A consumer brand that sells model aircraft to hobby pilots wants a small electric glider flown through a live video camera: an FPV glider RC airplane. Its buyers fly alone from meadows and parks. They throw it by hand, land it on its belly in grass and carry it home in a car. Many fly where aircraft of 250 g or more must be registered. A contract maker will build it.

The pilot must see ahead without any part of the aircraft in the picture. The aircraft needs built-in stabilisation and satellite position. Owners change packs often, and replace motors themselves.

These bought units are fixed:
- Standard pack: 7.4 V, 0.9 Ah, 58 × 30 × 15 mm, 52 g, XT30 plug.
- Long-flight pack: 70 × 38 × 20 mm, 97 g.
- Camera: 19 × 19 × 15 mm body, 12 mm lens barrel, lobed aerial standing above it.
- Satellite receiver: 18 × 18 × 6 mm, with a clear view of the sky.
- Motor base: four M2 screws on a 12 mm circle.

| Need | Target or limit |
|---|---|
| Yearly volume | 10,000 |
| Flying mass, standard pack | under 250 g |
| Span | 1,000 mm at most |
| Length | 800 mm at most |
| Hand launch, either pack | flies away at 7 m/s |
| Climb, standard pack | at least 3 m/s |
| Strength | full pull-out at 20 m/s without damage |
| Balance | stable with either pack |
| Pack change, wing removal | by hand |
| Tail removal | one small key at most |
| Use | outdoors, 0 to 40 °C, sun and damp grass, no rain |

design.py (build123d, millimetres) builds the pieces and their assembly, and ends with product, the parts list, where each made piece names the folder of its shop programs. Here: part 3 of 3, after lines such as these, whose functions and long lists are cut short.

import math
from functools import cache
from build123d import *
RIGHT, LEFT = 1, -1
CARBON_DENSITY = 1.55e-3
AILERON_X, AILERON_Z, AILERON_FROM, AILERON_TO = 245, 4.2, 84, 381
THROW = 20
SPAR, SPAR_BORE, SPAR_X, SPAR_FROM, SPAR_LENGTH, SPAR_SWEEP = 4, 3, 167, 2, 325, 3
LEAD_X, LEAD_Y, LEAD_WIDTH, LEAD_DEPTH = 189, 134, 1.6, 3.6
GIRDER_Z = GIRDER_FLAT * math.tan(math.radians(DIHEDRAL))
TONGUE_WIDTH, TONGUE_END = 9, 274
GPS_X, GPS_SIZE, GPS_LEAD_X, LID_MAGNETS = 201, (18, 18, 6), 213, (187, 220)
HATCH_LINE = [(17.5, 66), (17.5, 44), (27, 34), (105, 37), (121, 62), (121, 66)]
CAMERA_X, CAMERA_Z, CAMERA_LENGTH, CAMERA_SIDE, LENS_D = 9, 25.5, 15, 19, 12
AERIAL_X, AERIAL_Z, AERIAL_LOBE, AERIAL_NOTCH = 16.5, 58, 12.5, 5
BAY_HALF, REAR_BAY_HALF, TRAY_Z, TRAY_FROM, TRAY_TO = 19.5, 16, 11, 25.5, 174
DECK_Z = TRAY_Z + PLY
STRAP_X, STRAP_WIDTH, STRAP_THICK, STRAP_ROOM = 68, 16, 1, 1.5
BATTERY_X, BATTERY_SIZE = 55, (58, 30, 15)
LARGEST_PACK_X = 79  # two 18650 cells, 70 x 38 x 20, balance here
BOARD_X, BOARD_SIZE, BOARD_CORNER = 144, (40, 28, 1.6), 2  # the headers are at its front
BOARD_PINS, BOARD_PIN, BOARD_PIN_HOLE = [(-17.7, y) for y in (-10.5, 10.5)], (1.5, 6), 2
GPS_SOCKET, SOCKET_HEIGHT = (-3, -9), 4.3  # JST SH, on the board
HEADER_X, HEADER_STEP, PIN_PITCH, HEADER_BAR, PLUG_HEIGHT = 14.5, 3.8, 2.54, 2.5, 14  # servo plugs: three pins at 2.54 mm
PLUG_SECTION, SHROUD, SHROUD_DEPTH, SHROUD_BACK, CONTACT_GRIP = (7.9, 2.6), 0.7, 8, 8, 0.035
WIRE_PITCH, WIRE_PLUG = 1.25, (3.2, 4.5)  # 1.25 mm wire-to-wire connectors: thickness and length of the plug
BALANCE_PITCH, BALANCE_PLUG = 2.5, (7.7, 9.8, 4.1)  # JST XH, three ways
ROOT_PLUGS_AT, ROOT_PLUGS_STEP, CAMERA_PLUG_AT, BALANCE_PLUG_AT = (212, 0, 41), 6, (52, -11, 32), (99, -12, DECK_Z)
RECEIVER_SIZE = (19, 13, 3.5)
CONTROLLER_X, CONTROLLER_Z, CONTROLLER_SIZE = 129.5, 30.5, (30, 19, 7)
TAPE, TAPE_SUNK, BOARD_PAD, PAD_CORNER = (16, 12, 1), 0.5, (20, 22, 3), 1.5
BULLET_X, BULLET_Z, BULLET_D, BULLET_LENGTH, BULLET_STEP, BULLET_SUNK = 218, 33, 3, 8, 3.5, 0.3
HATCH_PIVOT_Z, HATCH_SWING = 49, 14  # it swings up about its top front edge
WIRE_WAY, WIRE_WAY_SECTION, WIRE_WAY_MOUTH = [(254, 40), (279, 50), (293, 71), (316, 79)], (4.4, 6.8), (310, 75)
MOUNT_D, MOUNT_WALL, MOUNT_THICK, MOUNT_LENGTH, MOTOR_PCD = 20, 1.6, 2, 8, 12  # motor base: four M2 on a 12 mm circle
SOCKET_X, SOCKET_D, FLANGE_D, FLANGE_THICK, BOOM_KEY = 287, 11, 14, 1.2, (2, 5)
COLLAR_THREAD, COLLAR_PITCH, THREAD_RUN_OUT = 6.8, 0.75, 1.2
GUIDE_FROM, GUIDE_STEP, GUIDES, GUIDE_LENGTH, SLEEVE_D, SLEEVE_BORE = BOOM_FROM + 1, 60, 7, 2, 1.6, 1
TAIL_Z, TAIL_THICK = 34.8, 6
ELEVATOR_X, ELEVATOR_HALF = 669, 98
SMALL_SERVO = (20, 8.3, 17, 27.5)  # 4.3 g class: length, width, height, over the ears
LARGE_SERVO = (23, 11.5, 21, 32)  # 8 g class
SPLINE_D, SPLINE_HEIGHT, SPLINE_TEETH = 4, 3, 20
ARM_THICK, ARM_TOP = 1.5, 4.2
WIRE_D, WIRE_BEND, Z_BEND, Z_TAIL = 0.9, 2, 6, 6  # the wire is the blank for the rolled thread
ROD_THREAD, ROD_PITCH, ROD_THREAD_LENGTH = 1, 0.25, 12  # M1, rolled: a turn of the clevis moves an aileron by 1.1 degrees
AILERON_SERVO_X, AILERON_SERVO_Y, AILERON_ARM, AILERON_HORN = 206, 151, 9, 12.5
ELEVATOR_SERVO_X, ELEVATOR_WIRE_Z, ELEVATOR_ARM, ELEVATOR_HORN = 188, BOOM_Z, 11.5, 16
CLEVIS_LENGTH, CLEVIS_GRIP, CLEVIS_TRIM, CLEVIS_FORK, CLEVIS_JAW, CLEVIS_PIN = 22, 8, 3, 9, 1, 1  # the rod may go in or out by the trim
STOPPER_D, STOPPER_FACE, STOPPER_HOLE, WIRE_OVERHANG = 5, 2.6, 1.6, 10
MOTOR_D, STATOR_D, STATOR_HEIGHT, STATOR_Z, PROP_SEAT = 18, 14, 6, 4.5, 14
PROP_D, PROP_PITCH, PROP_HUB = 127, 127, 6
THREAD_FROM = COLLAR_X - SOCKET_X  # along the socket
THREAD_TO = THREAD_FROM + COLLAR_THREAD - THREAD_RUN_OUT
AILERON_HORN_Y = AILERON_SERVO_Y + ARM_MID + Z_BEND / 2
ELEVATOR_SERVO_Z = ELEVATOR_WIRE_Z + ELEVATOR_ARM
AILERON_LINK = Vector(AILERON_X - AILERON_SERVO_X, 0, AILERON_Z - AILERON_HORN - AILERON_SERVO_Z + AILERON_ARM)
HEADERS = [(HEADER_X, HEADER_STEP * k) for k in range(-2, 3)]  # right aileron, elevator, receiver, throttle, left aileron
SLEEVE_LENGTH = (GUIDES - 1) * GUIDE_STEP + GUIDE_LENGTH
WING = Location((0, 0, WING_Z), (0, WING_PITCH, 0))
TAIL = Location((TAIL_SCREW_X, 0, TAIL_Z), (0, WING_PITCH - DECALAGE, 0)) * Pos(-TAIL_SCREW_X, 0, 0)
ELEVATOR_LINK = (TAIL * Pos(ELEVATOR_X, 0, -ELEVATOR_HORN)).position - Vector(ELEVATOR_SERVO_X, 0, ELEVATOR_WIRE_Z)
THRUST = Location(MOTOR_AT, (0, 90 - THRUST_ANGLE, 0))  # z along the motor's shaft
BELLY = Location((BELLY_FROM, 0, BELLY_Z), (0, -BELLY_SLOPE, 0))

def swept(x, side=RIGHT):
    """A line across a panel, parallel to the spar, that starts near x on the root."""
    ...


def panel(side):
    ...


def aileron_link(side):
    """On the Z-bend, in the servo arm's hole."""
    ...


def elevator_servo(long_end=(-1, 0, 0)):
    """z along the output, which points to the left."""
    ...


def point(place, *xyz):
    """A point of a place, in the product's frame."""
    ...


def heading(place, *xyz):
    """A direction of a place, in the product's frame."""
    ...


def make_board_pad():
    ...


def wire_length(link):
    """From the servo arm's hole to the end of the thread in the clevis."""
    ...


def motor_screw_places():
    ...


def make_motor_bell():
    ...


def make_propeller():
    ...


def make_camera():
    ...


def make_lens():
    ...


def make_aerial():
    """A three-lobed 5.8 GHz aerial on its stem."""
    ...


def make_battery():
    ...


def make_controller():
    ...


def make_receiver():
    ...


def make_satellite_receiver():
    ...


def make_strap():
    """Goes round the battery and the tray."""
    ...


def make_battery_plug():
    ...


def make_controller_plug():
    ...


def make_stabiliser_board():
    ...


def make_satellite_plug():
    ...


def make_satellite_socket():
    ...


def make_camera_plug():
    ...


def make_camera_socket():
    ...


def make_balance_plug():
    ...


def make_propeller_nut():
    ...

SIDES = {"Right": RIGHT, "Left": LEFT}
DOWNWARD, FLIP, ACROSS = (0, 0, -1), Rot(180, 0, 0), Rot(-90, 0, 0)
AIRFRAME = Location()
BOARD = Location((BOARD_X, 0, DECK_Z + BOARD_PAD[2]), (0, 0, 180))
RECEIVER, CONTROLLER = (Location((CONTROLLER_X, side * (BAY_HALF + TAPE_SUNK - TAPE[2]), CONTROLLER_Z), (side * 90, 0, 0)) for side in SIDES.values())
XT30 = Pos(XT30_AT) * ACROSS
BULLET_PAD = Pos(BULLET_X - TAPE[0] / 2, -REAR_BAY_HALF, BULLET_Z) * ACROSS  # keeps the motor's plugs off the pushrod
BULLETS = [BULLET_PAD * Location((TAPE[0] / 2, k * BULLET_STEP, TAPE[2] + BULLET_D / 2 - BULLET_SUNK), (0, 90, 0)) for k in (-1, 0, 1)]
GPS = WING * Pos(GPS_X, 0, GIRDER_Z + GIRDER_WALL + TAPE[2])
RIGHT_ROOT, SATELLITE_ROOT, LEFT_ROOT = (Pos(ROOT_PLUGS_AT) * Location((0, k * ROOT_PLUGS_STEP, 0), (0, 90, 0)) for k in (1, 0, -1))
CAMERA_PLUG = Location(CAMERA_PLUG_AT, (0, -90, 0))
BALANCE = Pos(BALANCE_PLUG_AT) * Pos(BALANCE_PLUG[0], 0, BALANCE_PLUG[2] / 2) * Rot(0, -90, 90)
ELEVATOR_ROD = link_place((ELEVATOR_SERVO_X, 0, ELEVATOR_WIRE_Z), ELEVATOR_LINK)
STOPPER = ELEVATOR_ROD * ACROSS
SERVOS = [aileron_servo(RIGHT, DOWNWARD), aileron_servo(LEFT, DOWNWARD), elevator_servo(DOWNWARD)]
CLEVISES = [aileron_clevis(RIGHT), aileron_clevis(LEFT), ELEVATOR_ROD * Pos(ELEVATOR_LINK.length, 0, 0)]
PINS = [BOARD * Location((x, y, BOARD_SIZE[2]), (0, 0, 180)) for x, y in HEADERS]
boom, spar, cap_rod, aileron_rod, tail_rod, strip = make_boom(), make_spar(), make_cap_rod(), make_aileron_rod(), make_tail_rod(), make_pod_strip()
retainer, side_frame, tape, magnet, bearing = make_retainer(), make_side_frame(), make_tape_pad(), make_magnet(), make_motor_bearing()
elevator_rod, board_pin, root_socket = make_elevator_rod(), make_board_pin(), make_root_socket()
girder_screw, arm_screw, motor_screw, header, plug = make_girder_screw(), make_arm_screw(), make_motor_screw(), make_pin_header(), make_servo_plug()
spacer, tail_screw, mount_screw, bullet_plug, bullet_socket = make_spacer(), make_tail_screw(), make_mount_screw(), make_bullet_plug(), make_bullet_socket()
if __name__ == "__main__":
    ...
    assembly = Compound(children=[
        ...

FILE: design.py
        *[THRUST * Pos(0, 0, z) * bearing for z in (1, STATOR_Z + STATOR_HEIGHT - 1.3)],  # Motor bearing
        THRUST * make_motor_bell(),  # Motor rotor-1
        *[THRUST * Pos(0, 0, -MOUNT_THICK) * place * FLIP * motor_screw for place in motor_screw_places()],  # Motor screw
        THRUST * Pos(0, 0, PROP_SEAT) * make_propeller(),  # Propeller-1
        THRUST * Pos(0, 0, PROP_SEAT + PROP_HUB) * make_propeller_nut(),  # Propeller nut-1

        Pos(CAMERA_X, 0, CAMERA_Z) * make_camera(),  # Camera-1
        Location((2, 0, CAMERA_Z), (0, -90, 0)) * make_lens(),  # Camera lens-1
        Pos(AERIAL_X, 0, CAMERA_Z + CAMERA_SIDE / 2) * make_aerial(),  # Video aerial-1
        Pos(BATTERY_X, 0, DECK_Z) * make_battery(),  # Battery-1
        Pos(STRAP_X, 0, TRAY_Z) * make_strap(),  # Battery strap-1
        XT30 * make_battery_plug(),  # Battery plug-1
        XT30 * make_controller_plug(),  # Controller plug-1
        BALANCE * make_balance_plug(),  # Balance plug-1
        CAMERA_PLUG * make_camera_plug(),  # Camera plug-1
        CAMERA_PLUG * make_camera_socket(),  # Camera socket-1
        SATELLITE_ROOT * make_satellite_plug(),  # Satellite plug-1
        SATELLITE_ROOT * make_satellite_socket(),  # Satellite socket-1
        *[place * root_socket for place in (RIGHT_ROOT, LEFT_ROOT)],  # Root socket
        *[place * bullet_plug for place in BULLETS],  # Phase plug
        *[place * bullet_socket for place in BULLETS],  # Phase socket
        CONTROLLER * make_controller(),  # Speed controller-1
        RECEIVER * make_receiver(),  # Radio receiver-1
        GPS * make_satellite_receiver(),  # Satellite receiver-1
        *[place * tape for place in (CONTROLLER * Pos(0, 0, -TAPE[2]), RECEIVER * Pos(0, 0, -TAPE[2]), GPS * Pos(0, 0, -TAPE[2]), BULLET_PAD)],  # Tape pad
        Pos(BOARD_X, 0, DECK_Z) * make_board_pad(),  # Board pad-1
        *[Pos(BOARD_X - x, y, TRAY_Z) * board_pin for x, y in BOARD_PINS],  # Board pin

        BOARD * make_stabiliser_board(),  # Stabiliser board-1
        *[place * header for place in PINS],  # Pin header
        *[place * plug for place in (*(pins * Pos(0, 0, HEADER_BAR) for pins in PINS), RIGHT_ROOT, LEFT_ROOT)],  # Servo plug
    ])

    def made(folder, material, finish):
        return {"folder": folder, "material": material, "finish": finish}

    def epp(folder, colour="#f0efec"):
        return made(folder, "foam", f"{colour} foam")

    def bought(name, material, finish, grams, *threads):
        return {"bought": name, "material": material, "finish": finish, "grams": grams, **({"threads": list(threads)} if threads else {})}

    def carbon(name, piece):
        return bought(name, "carbon fibre", "#26282b plastic", round(piece.volume * CARBON_DENSITY, 2))

    def thread(male, d, pitch, z_from, z_to, x=0, y=0):
        return {"male": male, "d": d, "pitch": pitch, "from": [x, y, z_from], "to": [x, y, z_to]}

    def copies(name, *numbers):
        return [f"{name}-{n}" for n in numbers]

    def put(names, way=None, travel=30):
        names = [names] if isinstance(names, str) else names
        return {"put": names, "from": list(way), "travel": travel} if way else {"put": names}

    def group(name, way, travel, *steps):
        """Built aside, then put in."""
        return [{"group": name, "steps": list(steps)}, put(f"@{name}", way, travel)]

    def lead(d, colours, *through, side_by_side=None, pitches=(None, None)):
        """Cores side by side, through points given by place, position, direction and, where they twist, the way they lie; they part to the pitch of a plug at either end."""
        cores = [{"d": d, "finish": f"{colour} rubber", "through": []} for colour in colours]
        steps, across = [pitches[0], *[None] * (len(through) - 2), pitches[1]], Vector()
        for (place, at, way, *twist), step in list(zip(through, steps))[::-1]:
            way = heading(place, *way)
            row = Vector(twist[0] if twist else side_by_side or (ABOVE if abs(way[1]) > 0.9 else Vector(way).cross(Vector(PORT)))).normalized()
            across = -row if row.dot(across) < -0.5 else row
            for k, core in enumerate(cores):
                core["through"].insert(0, ["airframe", point(Pos(across * (k - (len(cores) - 1) / 2) * (step or d + 0.05)) * place, *at), way])
        return cores

    def slack(root, length):
        """A loop in the rear bay, ending in a plug; it lets the wing lift clear with the plugs in reach."""
        y = root.position.Y
        return [(AIRFRAME, (242, y, 51), AFT), (AIRFRAME, (249, y, 46), BELOW, STARBOARD), (AIRFRAME, (240, y, ROOT_PLUGS_AT[2]), FORE), (root, (0, 0, length), BELOW)]

    def wire_way():
        """Points along the straights of the way up the pylon."""
        corners = [Vector(x, 0, z) for x, z in WIRE_WAY]
        return [(AIRFRAME, tuple(a + (b - a) * share), tuple(b - a)) for a, b in zip(corners, corners[1:]) for share in (0.15, 0.85)][:-1]

    def servo_lead(*through, pitch=None):
        """Signal, 5 V and ground, as on a header's pins 1 to 3, ending in a plug."""
        return lead(0.85, ("orange", "red", "brown"), *through, pitches=(pitch, PIN_PITCH))

    def header_plug(pins):
        top = HEADER_BAR + PLUG_HEIGHT
        return (pins, (6, 0, top + 6), FORE), (pins, (0, 0, top), BELOW)

    FORE, AFT, PORT, STARBOARD, ABOVE, BELOW = (-1, 0, 0), (1, 0, 0), (0, -1, 0), (0, 1, 0), (0, 0, 1), (0, 0, -1)
    SHAFT, WING_UP, TAIL_UP, TAIL_DOWN = heading(THRUST, *ABOVE), heading(WING, *ABOVE), heading(TAIL, *ABOVE), heading(TAIL, *BELOW)
    MOTOR = "brushless outrunner motor 1406, 2600 rpm/V, 9 slots and 12 poles, 2S to 3S"
    SMALL = "digital micro servo 4.3 g, 5 V, 0.07 N m, with potentiometer"
    LARGE = "digital micro servo 8 g, 5 V, 0.14 N m, with potentiometer"
    CAMERA = "FPV camera 19 mm with 5.8 GHz 400 mW transmitter and lobed aerial, 6 to 17 V, own regulator"
    GPS_CORES, PHASES = ("black", "white", "yellow", "red"), ("red", "yellow", "black")
    SPLINE = thread(False, 1.6, 0.35, SPLINE_HEIGHT, SPLINE_HEIGHT - 4)
    AILERON_TRAVEL, ELEVATOR_TRAVEL = (round(math.degrees(math.asin(lever * math.sin(math.radians(THROW)))))
                                       for lever in (AILERON_HORN / AILERON_ARM, ELEVATOR_HORN / ELEVATOR_ARM))
    WINGS = [(name, side, n) for n, (name, side) in enumerate(SIDES.items(), 1)]

    def rod_thread(link, y=0):
        end = wire_length(link)
        return [{"male": True, "d": ROD_THREAD, "pitch": ROD_PITCH, "from": [end, y, 0], "to": [end - ROD_THREAD_LENGTH, y, 0]}]

    def panel_steps(name, side, n):
        """The panel is finished on the bench, then slides along its spar into the girder's channel."""
        above, below, outboard = (heading(panel(side), *way) for way in (ABOVE, BELOW, (0, side, 0)))
        inboard = [-v for v in outboard]
        return group(
            f"{name} panel", heading(panel(side) * swept(SPAR_X, side), 0, side, 0), 70,
            put(f"{name} wing-1"), put(copies("Retainer", 2 * n - 1, 2 * n), below), put(f"Spar-{n}", below),
            put([f"Spar cap rod-{n}", f"Aileron rod-{n}"], above), put(f"Aileron horn-{n}", below),
            *group(f"{name} aileron drive", below, 30,
                   put(f"Aileron pushrod-{n}"), {"put": [f"Aileron servo arm-{n}"], "along": f"Aileron pushrod-{n}"},
                   put(f"Clevis-{n}", heading(aileron_link(side), *AFT)), put([f"Aileron servo case-{n}", f"Aileron servo output-{n}"], inboard),
                   put(f"Arm screw-{n}", outboard, 10)))

    def aileron_leads(side, root, pins):
        """Along the slit in the wing and down to its plug at the root; from there an extension runs forward under the wing bridge."""
        z, inboard, y = LEAD_DEPTH - 1.45, (0, -side, 0), root.position.Y
        return [*servo_lead(*((panel(side), (x, side * LEAD_Y, z), FORE) for x in (AILERON_SERVO_X - SMALL_SERVO[1] / 2, LEAD_X + 3.5)),
                            *((panel(side), (LEAD_X, side * span, z), inboard) for span in (LEAD_Y - 3.5, LEAD_Y / 2, BAY_HALF + 1)),
                            (WING, (LEAD_X + 1.5, side * 13.5, -3), (1.5, -side, -1)), *slack(root, PLUG_HEIGHT)),
                *servo_lead((root, (0, 0, -SHROUD_BACK), BELOW), (AIRFRAME, (168, y, 39.5), FORE), *header_plug(pins), pitch=PIN_PITCH)]

    product = {
        "name": "FPV glider RC airplane",
        "yearly": 10000,
        "balances": True,
        "pieces": {
            "Right pod half": epp("right_pod_half"),
            "Left pod half": epp("left_pod_half"),
            "Hatch": epp("hatch", "#22252b"),
            "Right wing": epp("right_wing"),
            "Left wing": epp("left_wing"),
            "Wing lid": epp("wing_lid", "#22252b"),
            "Tail fairing": epp("tail_fairing"),
            "Fin": epp("fin"),
            "Tailplane": epp("tailplane"),
            "Belly cover": made("belly_cover", "ASA", "black plastic"),
            "Girder": made("girder", "PA6-GF30", "white plastic"),
            "Retainer": made("retainer", "PA6-GF30", "white plastic"),
            "Boom lock": made("boom_lock", "PA6", "black plastic"),
            "Boom socket": {**made("boom_socket", "PA6", "black plastic"), "flexible": True,  # only its four jaws bend
                            "threads": [thread(True, SOCKET_D, COLLAR_PITCH, THREAD_FROM - 1, THREAD_TO)]},
            "Boom collar": {**made("boom_collar", "PA6", "black plastic"), "threads": [thread(False, SOCKET_D, COLLAR_PITCH, 0, COLLAR_THREAD)]},
            "Pushrod guide": made("pushrod_guide", "PA6", "white plastic"),
            "Tail saddle": made("tail_saddle", "PA6-GF30", "black plastic"),
            "Fin foot": made("fin_foot", "PA6", "white plastic"),
            "Aileron horn": made("aileron_horn", "PA6", "black plastic"),
            "Elevator horn": made("elevator_horn", "PA6", "black plastic"),
            "Motor anchor": made("motor_anchor", "PA6-GF30", "white plastic"),
            "Motor mount": made("motor_mount", "PA6-GF30", "white plastic"),
            "Tray": made("tray", "plywood", "birch"),
            "Wing bridge": made("bridge", "plywood", "birch"),
            "Nut plate": made("nut_plate", "plywood", "birch"),
            "Side frame": made("side_frame", "plywood", "birch"),
            "Front former": made("front_former", "plywood", "birch"),
            "Former": made("former", "plywood", "birch"),
            "Hatch tongue": made("hatch_tongue", "plywood", "birch"),
            "Tape pad": made("tape_pad", "foam", "grey foam"),
            "Board pad": made("board_pad", "foam", "grey foam"),
            "Aileron pushrod": {**made("aileron_pushrod", "stainless spring steel 301", "stainless steel"), "threads": rod_thread(AILERON_LINK, Z_BEND / 2)},
            "Elevator pushrod": {**made("elevator_pushrod", "stainless spring steel 301", "stainless steel"), "threads": rod_thread(ELEVATOR_LINK), "flexible": True},
            "Stabiliser board": made("stabiliser_board", "FR4", "green"),
            "Boom": carbon("carbon tube 8 x 7 x 370, notched in line at both ends", boom),
            "Spar": carbon("pultruded carbon square tube 4 x 4, bore 3, 325 long", spar),
            "Spar cap rod": carbon("pultruded carbon rod 1 x 310", cap_rod),
            "Aileron rod": carbon("pultruded carbon rod 1 x 200", aileron_rod),
            "Tailplane rod": carbon("pultruded carbon rod 1.5 x 204", tail_rod),
            "Elevator rod": carbon("pultruded carbon rod 1.5 x 140", elevator_rod),
            "Pod strip": carbon("pultruded carbon strip 3 x 1 x 140", strip),
            "Pushrod sleeve": bought("nylon pushrod guide tube 1.6 x 1 x 362", "PA6", "white plastic", 0.5),
            "Clevis": {**bought("nylon snap clevis M1 with moulded 1 mm pin", "PA6", "black plastic", 0.2, {
                "male": False, "d": ROD_THREAD, "pitch": ROD_PITCH, "from": [-CLEVIS_LENGTH, 0, 0], "to": [CLEVIS_GRIP + CLEVIS_TRIM - CLEVIS_LENGTH, 0, 0]}), "flexible": True},
            "Aileron servo case": bought(SMALL, "ABS", "black plastic", 3.9),
            "Aileron servo output": bought(SMALL, "acetal (POM)", "white plastic", 0.2, SPLINE),
            "Elevator servo case": bought(LARGE, "ABS", "black plastic", 7.5),
            "Elevator servo output": bought(LARGE, "acetal (POM)", "white plastic", 0.3, SPLINE),
            "Aileron servo arm": bought("servo arm, 20 teeth, three 1.05 mm holes", "PA6", "black plastic", 0.2),
            "Elevator servo arm": bought("servo arm, 20 teeth, two 2.1 mm holes", "PA6", "black plastic", 0.2),
            "Pushrod clamp": bought("linkage stopper 5 mm with M2 stud", "brass", "nickel", 0.8, thread(False, 3, 0.5, 3.5, WIRE_D / 2 - 0.2),
                                    thread(True, 2, 0.4, -STOPPER_FACE - ARM_THICK - 0.2, -STOPPER_FACE - ARM_THICK - 2.2)),
            "Motor base": bought(MOTOR, "aluminium", "black paint", 1.6, *(thread(False, 2, 0.4, 0, 2.6, *list(p.position)[:2]) for p in motor_screw_places())),
            "Motor stator": bought(MOTOR, "electrical steel and copper", "copper", 6.2),
            "Motor bearing": bought(MOTOR, "bearing steel", "steel", 0.2),
            "Motor rotor": bought(MOTOR, "steel", "#1b2633 paint", 6.8, thread(True, 5, 0.8, PROP_SEAT + 3, PROP_SEAT + 13)),
            "Propeller": bought("two-blade propeller 5 x 5 inch, 5 mm bore", "PC", "#22252b plastic", 2.8),
            "Speed controller": bought("brushless speed controller 30 A, 2S to 4S, with 5 V 2 A regulator and low-voltage protection", "sleeved board", "black plastic", 11),
            "Battery": bought("lithium polymer battery 2S 7.4 V 0.9 Ah 30C, 6.7 Wh, with balance lead", "foil pouch", "#30343c plastic", 52),
            "Battery plug": bought("XT30 socket, 30 A", "PA6 with brass contacts", "yellow plastic", 0.8),
            "Controller plug": bought("XT30 plug, 30 A", "PA6 with brass contacts", "yellow plastic", 0.8),
            "Balance plug": bought("JST XH plug, three ways, 3 A", "PA6 with phosphor bronze contacts", "white plastic", 0.3),
            "Camera plug": bought("1.25 mm wire-to-wire plug, two ways, keyed, 1 A", "PA6 with phosphor bronze contacts", "white plastic", 0.05),
            "Camera socket": bought("1.25 mm wire-to-wire socket, two ways, keyed, 1 A", "PA6 with brass contacts", "white plastic", 0.15),
            "Satellite plug": bought("1.25 mm wire-to-wire plug, four ways, keyed, 1 A", "PA6 with phosphor bronze contacts", "white plastic", 0.1),
            "Satellite socket": bought("1.25 mm wire-to-wire socket, four ways, keyed, 1 A", "PA6 with brass contacts", "white plastic", 0.2),
            "Root socket": bought("servo extension socket with keyed shroud, three pins at 2.54 mm, 3 A", "PA6 with brass contacts", "black plastic", 0.5),
            "Phase plug": bought("2 mm bullet plug, 25 A, sleeved", "brass", "black plastic", 0.2),
            "Phase socket": bought("2 mm bullet socket, 25 A, sleeved", "brass", "black plastic", 0.2),
            "Battery strap": {**bought("hook-and-loop strap 16 mm", "fabric", "black fabric", 1.2), "flexible": True},
            "Camera": bought(CAMERA, "ABS", "black plastic", 7.3),
            "Camera lens": bought(CAMERA, "glass", "#10141c plastic", 0.2),
            "Video aerial": bought(CAMERA, "brass", "#b9a9a0 paint", 1),
            "Radio receiver": bought("2.4 GHz radio receiver with ceramic aerial and PPM output, 5 V", "sleeved board", "black plastic", 1.6),
            "Satellite receiver": bought("GPS receiver 18 x 18 with patch aerial, 5 V", "ceramic", "#c9b79c plastic", 5),
            "Pin header": bought("pin header 1 x 3, 2.54 mm", "PA6 with brass contacts", "black plastic", 0.15),
            "Servo plug": bought("servo plug, three sockets at 2.54 mm, 3 A", "PA6 with phosphor bronze contacts", "black plastic", 0.3),
            "Wing screw": bought("nylon thumb screw M3 x 25, head 8", "PA6", "black plastic", 0.4, thread(True, 3, 0.5, 0, -25)),
            "Spacer": bought("nylon spacer sleeve 4 x 2.6 x 6", "PA6", "white plastic", 0.05),
            "Mount screw": bought("countersunk thread-forming screw for plastics 2 x 6", "steel", "zinc steel", 0.15, thread(True, 2, -0.9, -0.9, -6)),
            "Motor screw": bought("ISO 7046 M2 x 4 countersunk screw, thread lock", "steel", "blackened steel", 0.1, thread(True, 2, 0.4, -0.9, -4)),
            "Girder screw": {"bought": "TAPPING 2.2x6.5", "finish": "blackened steel"},
            "Tail screw": {"bought": "TAPPING 2.2x13", "finish": "blackened steel"},
            "Arm screw": {"bought": "ISO7045 M1.6x4"},
            "Clamp screw": {"bought": "ISO4026 M3x3"},
            "Clamp nut": {"bought": "ISO4032 M2"},  # set with thread lock at the thread's end, so that the clamp pivots freely
            "Wing screw nut": {"bought": "ISO4032 M3"},
            "Propeller nut": {"bought": "ISO7040 M5", "material": "aluminium", "finish": "black paint"},
            "Board pin": {"bought": "ISO2338 1.5x6"},
            "Magnet": {"bought": "MAGNET 5x2"},
        },
        "bodies": {
            "airframe": ["Right pod half-1"],
            "propeller": ["Motor rotor-1", "Propeller-1", "Propeller nut-1"],
            **{f"{name.lower()} servo arm": [f"Aileron servo output-{n}", f"Aileron servo arm-{n}", f"Arm screw-{n}"] for name, _, n in WINGS},
            **{f"{name.lower()} pushrod": [f"Aileron pushrod-{n}", f"Clevis-{n}"] for name, _, n in WINGS},
            "elevator servo arm": ["Elevator servo output-1", "Elevator servo arm-1", "Arm screw-3"],
            "elevator pushrod": ["Pushrod clamp-1", "Clamp nut-1", "Clamp screw-1", "Elevator pushrod-1", "Clevis-3"],
        },
        # The camera needs no join: the foam of the two halves squeezes it
        "joins": [
            *[[name, "Right pod half-1", "glue"] for name in (
                "Left pod half-1", "Pod strip-1", "Tray-1", "Side frame-1", "Front former-1", "Former-1", "Motor anchor-1",
                "Elevator servo case-1", "Belly cover-1", "Magnet-1")],
            *[[name, "Left pod half-1", "glue"] for name in ("Pod strip-2", "Tray-1", "Side frame-2", "Front former-1", "Former-1", "Motor anchor-1", "Belly cover-1", "Magnet-1")],
            *[[name, f"Side frame-{n}", "glue"] for n in (1, 2) for name in ("Tray-1", "Wing bridge-1", "Front former-1", "Former-1")],
            *[[f"Pushrod guide-{n}", name, "glue"] for n in range(1, GUIDES + 1) for name in ("Pushrod sleeve-1", "Boom-1")],
            *[[first, second, "glue"] for first, second in (
                ("Nut plate-1", "Wing bridge-1"), ("Wing screw nut-1", "Nut plate-1"), ("Boom lock-1", "Front former-1"), ("Boom socket-1", "Former-1"),
                ("Hatch tongue-1", "Hatch-1"), ("Magnet-2", "Hatch-1"), ("Magnet-3", "Girder-1"), ("Magnet-4", "Wing lid-1"), ("Magnet-5", "Girder-1"), ("Magnet-6", "Wing lid-1"),
                ("Tail saddle-1", "Boom-1"), ("Tail fairing-1", "Boom-1"), ("Fin-1", "Tail fairing-1"), ("Fin-1", "Boom-1"),
                ("Fin foot-1", "Fin-1"), ("Tailplane rod-1", "Tailplane-1"), ("Elevator horn-1", "Tailplane-1"), ("Elevator rod-1", "Tailplane-1"),
                ("Spacer-1", "Tailplane-1"), ("Spacer-2", "Tailplane-1"), ("Board pin-1", "Tray-1"), ("Board pin-2", "Tray-1"))],
            # The pads are double-sided foam tape, which peels off
            *[[first, second, "glue"] for first, second in (
                ("Tape pad-1", "Left pod half-1"), ("Speed controller-1", "Tape pad-1"), ("Tape pad-2", "Right pod half-1"), ("Radio receiver-1", "Tape pad-2"),
                ("Tape pad-3", "Girder-1"), ("Satellite receiver-1", "Tape pad-3"), ("Board pad-1", "Tray-1"), ("Stabiliser board-1", "Board pad-1"),
                ("Tape pad-4", "Left pod half-1"), *((f"Phase socket-{n}", "Tape pad-4") for n in (1, 2, 3)))],
            *[[piece, f"{name} wing-1", "glue"] for name, _, n in WINGS for piece in (
                f"Spar-{n}", f"Spar cap rod-{n}", f"Aileron rod-{n}", f"Aileron horn-{n}", f"Aileron servo case-{n}", *copies("Retainer", 2 * n - 1, 2 * n))],
            *[[f"Spar-{n}", f"Retainer-{2 * n - 1}", "glue"] for n in (1, 2)],
            *[[f"Pin header-{n}", "Stabiliser board-1", "solder"] for n in range(1, len(HEADERS) + 1)],
            # Plugs are held by their sprung contacts and pull apart by hand
            *[[f"Servo plug-{n}", f"Pin header-{n}", "press"] for n in range(1, len(HEADERS) + 1)],
            *[[f"Phase plug-{n}", f"Phase socket-{n}", "press"] for n in (1, 2, 3)], ["Battery plug-1", "Controller plug-1", "press"],
            *[[f"Servo plug-{len(HEADERS) + n}", f"Root socket-{n}", "press"] for n in (1, 2)],
            ["Camera plug-1", "Camera socket-1", "press"], ["Satellite plug-1", "Satellite socket-1", "press"],
            *[[f"Magnet-{n + 1}", f"Magnet-{n}", "magnet"] for n in (1, 3, 5)], ["Boom socket-1", "Boom-1", "clamp"],
            ["Battery strap-1", "Battery-1", "tie"], ["Battery strap-1", "Tray-1", "tie"],  # closed by hook and loop
        ],
        "joints": [
            {"name": "propeller", "type": "hinge", "on": "airframe", "moves": "propeller", "at": point(THRUST, 0, 0, STATOR_Z), "axis": SHAFT},
            *[{"name": f"{name.lower()} aileron servo", "type": "hinge", "on": "airframe", "moves": f"{name.lower()} servo arm", "at": point(SERVOS[n - 1], 0, 0, 0),
               "axis": heading(panel(side), *STARBOARD), "range": [-AILERON_TRAVEL, AILERON_TRAVEL]} for name, side, n in WINGS],
            *[{"name": f"{name.lower()} Z-bend", "type": "hinge", "on": f"{name.lower()} servo arm", "moves": f"{name.lower()} pushrod", "at": point(aileron_link(side), 0, 0, 0),
               "axis": heading(panel(side), *STARBOARD), "range": [-AILERON_TRAVEL - 3, AILERON_TRAVEL + 3]} for name, side, n in WINGS],
            {"name": "elevator servo", "type": "hinge", "on": "airframe", "moves": "elevator servo arm", "at": point(SERVOS[2], 0, 0, 0), "axis": list(STARBOARD),
             "range": [-ELEVATOR_TRAVEL, ELEVATOR_TRAVEL]},
            {"name": "clamp pivot", "type": "hinge", "on": "elevator servo arm", "moves": "elevator pushrod", "at": point(STOPPER, 0, 0, -STOPPER_FACE - ARM_THICK / 2),
             "axis": list(STARBOARD), "range": [-ELEVATOR_TRAVEL - 3, ELEVATOR_TRAVEL + 3]},
        ],
        # The control surfaces bend on thin webs of their own foam
        "limbs": [
            *[{"name": f"{name.lower()} aileron", "of": f"{name} wing-1", "box": [[AILERON_X, min(side * AILERON_FROM, side * AILERON_TO), -1], [300, max(side * AILERON_FROM, side * AILERON_TO), 20]],
               "at": point(panel(side), AILERON_X, side * AILERON_HORN_Y, AILERON_Z), "axis": heading(panel(side), *STARBOARD), "range": [-THROW - 1, THROW + 1],
               "with": [f"Aileron horn-{n}", f"Aileron rod-{n}"]} for name, side, n in WINGS],
            {"name": "elevator", "of": "Tailplane-1", "box": [[ELEVATOR_X, -ELEVATOR_HALF, -TAIL_THICK], [700, ELEVATOR_HALF, TAIL_THICK]], "at": point(TAIL, ELEVATOR_X, 0, 0),
             "axis": list(STARBOARD), "range": [-THROW - 1, THROW + 1], "with": ["Elevator horn-1", "Elevator rod-1"]},
        ],
        # Arm and horn lift the wire's ends by up to 1.4 as they swing; the sleeve keeps the rest of it on the boom's axis
        "bends": [["Elevator pushrod-1", name] for name in ("Pushrod sleeve-1", *copies("Pushrod guide", *range(1, GUIDES + 1)))],
        "loops": [
            *[{"between": [f"{name.lower()} pushrod", f"{name.lower()} aileron"], "at": point(CLEVISES[n - 1], 0, 0, 0), "axis": heading(panel(side), *STARBOARD)} for name, side, n in WINGS],
            {"between": ["elevator pushrod", "elevator"], "at": point(CLEVISES[2], 0, 0, 0), "axis": list(STARBOARD)},
        ],
        "drives": [
            # 3.7 mN m an ampere: 6 A lasting, 10 A at full throttle; 19,200 rpm unloaded at 7.4 V
            {"joint": "propeller", "by": ["Motor stator-1", "Motor rotor-1"], "rated": 0.022, "peak": 0.037, "speed": 19200 * 6, "brake": False},
            *[{"joint": f"{name.lower()} aileron servo", "by": [f"Aileron servo case-{n}", f"Aileron servo output-{n}"], "rated": 0.03, "peak": 0.07, "speed": 600, "brake": False}
              for name, _, n in WINGS],
            {"joint": "elevator servo", "by": ["Elevator servo case-1", "Elevator servo output-1"], "rated": 0.06, "peak": 0.14, "speed": 600, "brake": False},
        ],
        # The largest pack, two 18650 cells, weighs 45 g more than the one drawn
        "tools": [{"on": "Tray-1", "at": [LARGEST_PACK_X, 0, DECK_Z], "payload_kg": 0.045}],
        # Supply rails
        #   7.4 V, 10.4 A (the pack is rated for 27 A): battery, XT30 plugs, speed controller, and from the controller's plug 0.35 A to the camera. Pulling the XT30 isolates everything.
        #   Like all flight packs it has no fuse or protection board; the speed controller cuts the motor at low voltage, and the charger balances the cells through the XH plug.
        #   5 V, 2 A: the speed controller's regulator, through the throttle lead to the stabiliser board, and from there to servos and receivers.
        #   With all three servos stalled that is 0.5 + 0.5 + 0.8 + 0.12 = 1.92 A; 430 uF on the board carry their starting peaks.
        #   3.3 V, 50 mA: the board's own regulator, for its processor and gyro.
        # Drivers and inputs
        #   Motor: the 30 A sensorless speed controller, by three plugged phase wires in the pylon, like colour to like. It arms at low throttle, and stops when the radio's signal is lost.
        #   Servos: their own boards and potentiometers, with pulses of 1 to 2 ms from headers 1 (right), 2 (elevator) and 5 (left). Header 4 is the throttle.
        #   Radio receiver: all channels as one pulse train into header 3. Satellite receiver: serial line into a four-pin socket.
        #   On each header brown (ground) is at the board's front edge. In the socket pin 1 is red (5 V), 2 yellow (from the receiver), 3 white (to it) and 4 black (ground).
        #   The board's plugs stay in. Only the keyed ones in the rear bay are pulled when the wing comes off.
        "cables": [
            # The battery's lead loops over the pack to its plug, which lifts out of the hatch; from there to the speed controller
            *lead(1.8, ("black", "red"), (AIRFRAME, (BATTERY_X + BATTERY_SIZE[0] / 2, -3, DECK_Z + 9), AFT), (AIRFRAME, (95, 5, 26), (0, 3, 1)), (AIRFRAME, (84, 12.5, 32), FORE),
                  (AIRFRAME, (53, 13.6, 33), FORE), (AIRFRAME, (46.2, 6.8, 33.6), PORT), (XT30, (-7, 0, 0), AFT), side_by_side=ABOVE, pitches=(5, 5)),
            *lead(1.8, ("black", "red"), (XT30, (10, 0, 0), AFT), (AIRFRAME, (91, -8, 31.5), (3, -2, -0.3)), (CONTROLLER, (-CONTROLLER_SIZE[0] / 2, 0, 3.5), AFT),
                  side_by_side=ABOVE, pitches=(5, 5)),
            # Balance lead: both poles and the tap between the cells
            *lead(0.9, ("black", "white", "red"), (AIRFRAME, (BATTERY_X + BATTERY_SIZE[0] / 2, -10, DECK_Z + 4), AFT), (BALANCE, (0, 0, BALANCE_PLUG[0]), BELOW),
                  side_by_side=STARBOARD, pitches=(None, BALANCE_PITCH)),
            # Camera: a pigtail from the solder cups of the controller's plug, then its own lead
            *lead(0.8, ("black", "red"), (XT30, (10, 0, -1.5), (2, 0, -1)), (AIRFRAME, (77, -7, 33), PORT), (AIRFRAME, (70, *CAMERA_PLUG_AT[1:]), FORE),
                  (CAMERA_PLUG, (0, 0, -WIRE_PLUG[1]), ABOVE), side_by_side=ABOVE, pitches=(5, WIRE_PITCH)),
            *lead(0.8, ("black", "red"), (CAMERA_PLUG, (0, 0, WIRE_PLUG[1]), ABOVE), (AIRFRAME, (CAMERA_X + CAMERA_LENGTH, -5, CAMERA_Z + 6), FORE),
                  side_by_side=ABOVE, pitches=(WIRE_PITCH, None)),
            # Three phases, over the left side frame to their plugs in the rear bay, then over the pushrod and up the pylon
            *lead(1.4, PHASES, (CONTROLLER, (CONTROLLER_SIZE[0] / 2, 3, 3.5), AFT), (AIRFRAME, (168, -15, 30), AFT), (BULLETS[1], (0, 0, -BULLET_LENGTH), ABOVE),
                  side_by_side=ABOVE, pitches=(None, BULLET_STEP)),
            *lead(1.4, PHASES, (BULLETS[1], (0, 0, BULLET_LENGTH / 2), ABOVE, ABOVE), (AIRFRAME, (240, -7, 34), (3, 2, 0.5)), *wire_way(),
                  (THRUST, (MOUNT_D / 2 + 0.2, 0, -MOUNT_LENGTH), ABOVE), (THRUST, (MOUNT_D / 2 + 0.2, 0, -3.2), ABOVE), (THRUST, (MOTOR_D / 2 - 3.2, 0, 1.3), FORE),
                  side_by_side=STARBOARD, pitches=(BULLET_STEP, None)),
            *aileron_leads(RIGHT, RIGHT_ROOT, PINS[0]),
            *servo_lead((elevator_servo(), (LARGE_SERVO[0] - LARGE_SERVO[1] / 2, 0, -14), AFT), (AIRFRAME, (161, 7, ELEVATOR_SERVO_Z + 1), (-3, -3, 1)), *header_plug(PINS[1])),
            *servo_lead((RECEIVER, (RECEIVER_SIZE[0] / 2, 2, RECEIVER_SIZE[2] / 2), AFT), (AIRFRAME, (146, 12, 33), PORT), (AIRFRAME, (143, 2, 35.5), (-1, -2, 1)), *header_plug(PINS[2])),
            *servo_lead((CONTROLLER, (CONTROLLER_SIZE[0] / 2, -4, 3.5), AFT), (AIRFRAME, (151, -9.5, 35), STARBOARD), *header_plug(PINS[3])),
            *aileron_leads(LEFT, LEFT_ROOT, PINS[4]),
            # Satellite receiver, down through the girder's deck to its plug at the root; the extension ends in a JST SH plug on the board
            *lead(0.6, GPS_CORES, (GPS, (GPS_SIZE[0] / 2, 0, GPS_SIZE[2] / 3), AFT), (WING, (GPS_LEAD_X, 0, 1), BELOW), *slack(SATELLITE_ROOT, WIRE_PLUG[1]), pitches=(None, WIRE_PITCH)),
            *lead(0.6, GPS_CORES, (SATELLITE_ROOT, (0, 0, -WIRE_PLUG[1]), BELOW), (AIRFRAME, (174, 0, 39.5), FORE), (AIRFRAME, (160, 0, 31), (-2, 1, -2)),
                  (BOARD, (*GPS_SOCKET, BOARD_SIZE[2] + SOCKET_HEIGHT), BELOW), pitches=(WIRE_PITCH, 1)),
        ],
        # The frame is fitted out on the bench, and all that is electric is laid into the open halves. Each plug comes in on its own unit's lead
        "order": [
            put("Right pod half-1"), put("Pod strip-1", PORT),
            *group("radio", PORT, 40, put("Radio receiver-1"), put("Tape pad-2", STARBOARD)),
            *group("frame", PORT, 60,
                   put("Side frame-1"),
                   *group("wing anchor", PORT, 10, put("Wing bridge-1"), put("Nut plate-1", heading(WING, *BELOW)), put("Wing screw nut-1", heading(WING, *BELOW))),
                   *group("front former", PORT, 10, put("Front former-1"), put("Boom lock-1", FORE)),
                   *group("rear former", PORT, 10, put("Former-1"), put("Boom socket-1", AFT)),
                   *group("deck", BELOW, 30,
                          put("Tray-1"), {"put": ["Battery strap-1"], "in_place": "threaded"}, put(copies("Board pin", 1, 2), ABOVE, 10),
                          *group("stabiliser", ABOVE, 20, put("Stabiliser board-1"), put(copies("Pin header", 1, 2, 3, 4, 5), ABOVE), put("Board pad-1", BELOW)))),
            *group("elevator drive", PORT, 50,
                   put(["Elevator servo case-1", "Elevator servo output-1"]), put("Elevator servo arm-1", PORT), put("Arm screw-3", PORT),
                   put("Pushrod clamp-1", STARBOARD), put("Clamp nut-1", PORT), put("Clamp screw-1", STARBOARD, 10)),
            put("Side frame-2", PORT, 20),
            *group("power unit", PORT, 30,
                   put(["Motor base-1", "Motor stator-1", *copies("Motor bearing", 1, 2), "Motor rotor-1"]), put("Motor mount-1", heading(THRUST, *BELOW)),
                   put(copies("Motor screw", 1, 2, 3, 4), heading(THRUST, *BELOW)), put("Motor anchor-1", heading(THRUST, *BELOW)),
                   put("Mount screw-1", STARBOARD, 10), put("Mount screw-2", PORT, 10)),
            put(["Camera-1", "Camera lens-1", "Video aerial-1"], PORT, 30), put("Magnet-1", ABOVE),
            put(copies("Servo plug", 1, 2, 3, 4, 5), ABOVE, 50),
            *group("left side", PORT, 50,
                   put("Left pod half-1"), put("Pod strip-2", STARBOARD),
                   *group("controller", STARBOARD, 30, put("Speed controller-1"), put("Tape pad-1", PORT)),
                   *group("phase sockets", STARBOARD, 30, put("Tape pad-4"), put(copies("Phase socket", 1, 2, 3), STARBOARD)),
                   {"put": copies("Phase plug", 1, 2, 3), "path": [[7, 0, 0], [0, 30, 0]]}),
            put("Belly cover-1", heading(BELLY, *BELOW)), put("Boom collar-1", AFT),
            *group("tail", AFT, 150,
                   put("Boom-1"),
                   *group("sleeve", FORE, SLEEVE_LENGTH + 10, put("Pushrod sleeve-1"), *(put(f"Pushrod guide-{n}", AFT, SLEEVE_LENGTH + 10) for n in range(1, GUIDES + 1))),
                   put("Tail saddle-1", AFT), put("Tail fairing-1", BELOW),
                   *group("elevator link", heading(ELEVATOR_ROD, *AFT), 480, put("Elevator pushrod-1"), put("Clevis-3", heading(ELEVATOR_ROD, *AFT))),
                   *group("fin", ABOVE, 30, put("Fin-1"), put("Fin foot-1", TAIL_DOWN)),
                   *group("tailplane", heading(TAIL, *AFT), 100,
                          put("Tailplane-1"), put(["Tailplane rod-1", "Elevator horn-1", *copies("Spacer", 1, 2)], TAIL_DOWN), put("Elevator rod-1", TAIL_UP)),
                   put(copies("Tail screw", 1, 2), TAIL_UP)),
            {"group": "wing", "steps": [
                put("Girder-1"), put(copies("Magnet", 3, 5), WING_UP),
                *panel_steps(*WINGS[0]), *panel_steps(*WINGS[1]),
                *[put(copies("Girder screw", 2 * n - 1, 2 * n), heading(panel(side), *BELOW)) for _, side, n in WINGS],
                put("Tape pad-3", WING_UP), put("Satellite receiver-1", WING_UP),
                *group("lid", WING_UP, 30, put("Wing lid-1"), put(copies("Magnet", 4, 6), heading(WING, *BELOW)))]},
            *(step for name, side, n in WINGS for step in group(f"{name} root connector", ABOVE, 40, put(f"Root socket-{n}"), put(f"Servo plug-{len(HEADERS) + n}", AFT, 15))),
            *group("satellite connector", ABOVE, 40, put("Satellite socket-1"), put("Satellite plug-1", AFT, 10)),
            {"put": ["@wing"], "turn": {"at": point(WING, TONGUE_END - 4, 0, GIRDER_Z), "axis": list(STARBOARD), "angle": 3.5}, "path": [[-14, 0, 1.5], [-30, 0, 40]]},
            put("Wing screw-1", WING_UP, 40),
            {"put": ["Balance plug-1"], "path": [[-20, 0, 20], [0, 0, 40]]}, {"put": ["Battery-1"], "path": [[6, 0, 0], [0, 0, 60]]},
            *group("camera connector", ABOVE, 50, put("Camera socket-1"), put("Camera plug-1", FORE, 10)),
            *group("battery connector", ABOVE, 50, put("Controller plug-1"), put("Battery plug-1", FORE, 10)),
            {"group": "hatch", "steps": [put("Hatch-1"), put(["Hatch tongue-1", "Magnet-2"], BELOW)]},
            {"put": ["@hatch"], "turn": {"at": [HATCH_LINE[1][0], 0, HATCH_PIVOT_Z], "axis": list(PORT), "angle": HATCH_SWING}, "path": [[14, 0, 2], [22, 0, 50]]},
            put("Propeller-1", SHAFT, 20), put("Propeller nut-1", SHAFT, 20),
        ],
        "show": [
            {"move": {"propeller": 720}, "seconds": 1, "steady": True},
            {"move": {"propeller": 1440, "elevator servo": -ELEVATOR_TRAVEL}, "seconds": 1, "steady": True},
            {"move": {"propeller": 2160, "elevator servo": 0, "right aileron servo": -AILERON_TRAVEL, "left aileron servo": AILERON_TRAVEL}, "seconds": 1, "steady": True},
            {"move": {"propeller": 3240, "right aileron servo": AILERON_TRAVEL, "left aileron servo": -AILERON_TRAVEL}, "seconds": 1.5, "steady": True},
            {"move": {"propeller": 3960, "elevator servo": ELEVATOR_TRAVEL, "right aileron servo": 0, "left aileron servo": 0}, "seconds": 1, "steady": True},
            {"move": {"propeller": 4320, "elevator servo": 0}, "seconds": 0.5, "steady": True},
        ],
        "spec": {"grams": 239, "size": [688, 877, None], "volts": 7.4, "use": "outdoor", "mates": [["Motor mount-1", f"PCD {MOTOR_PCD}"]]},
    }
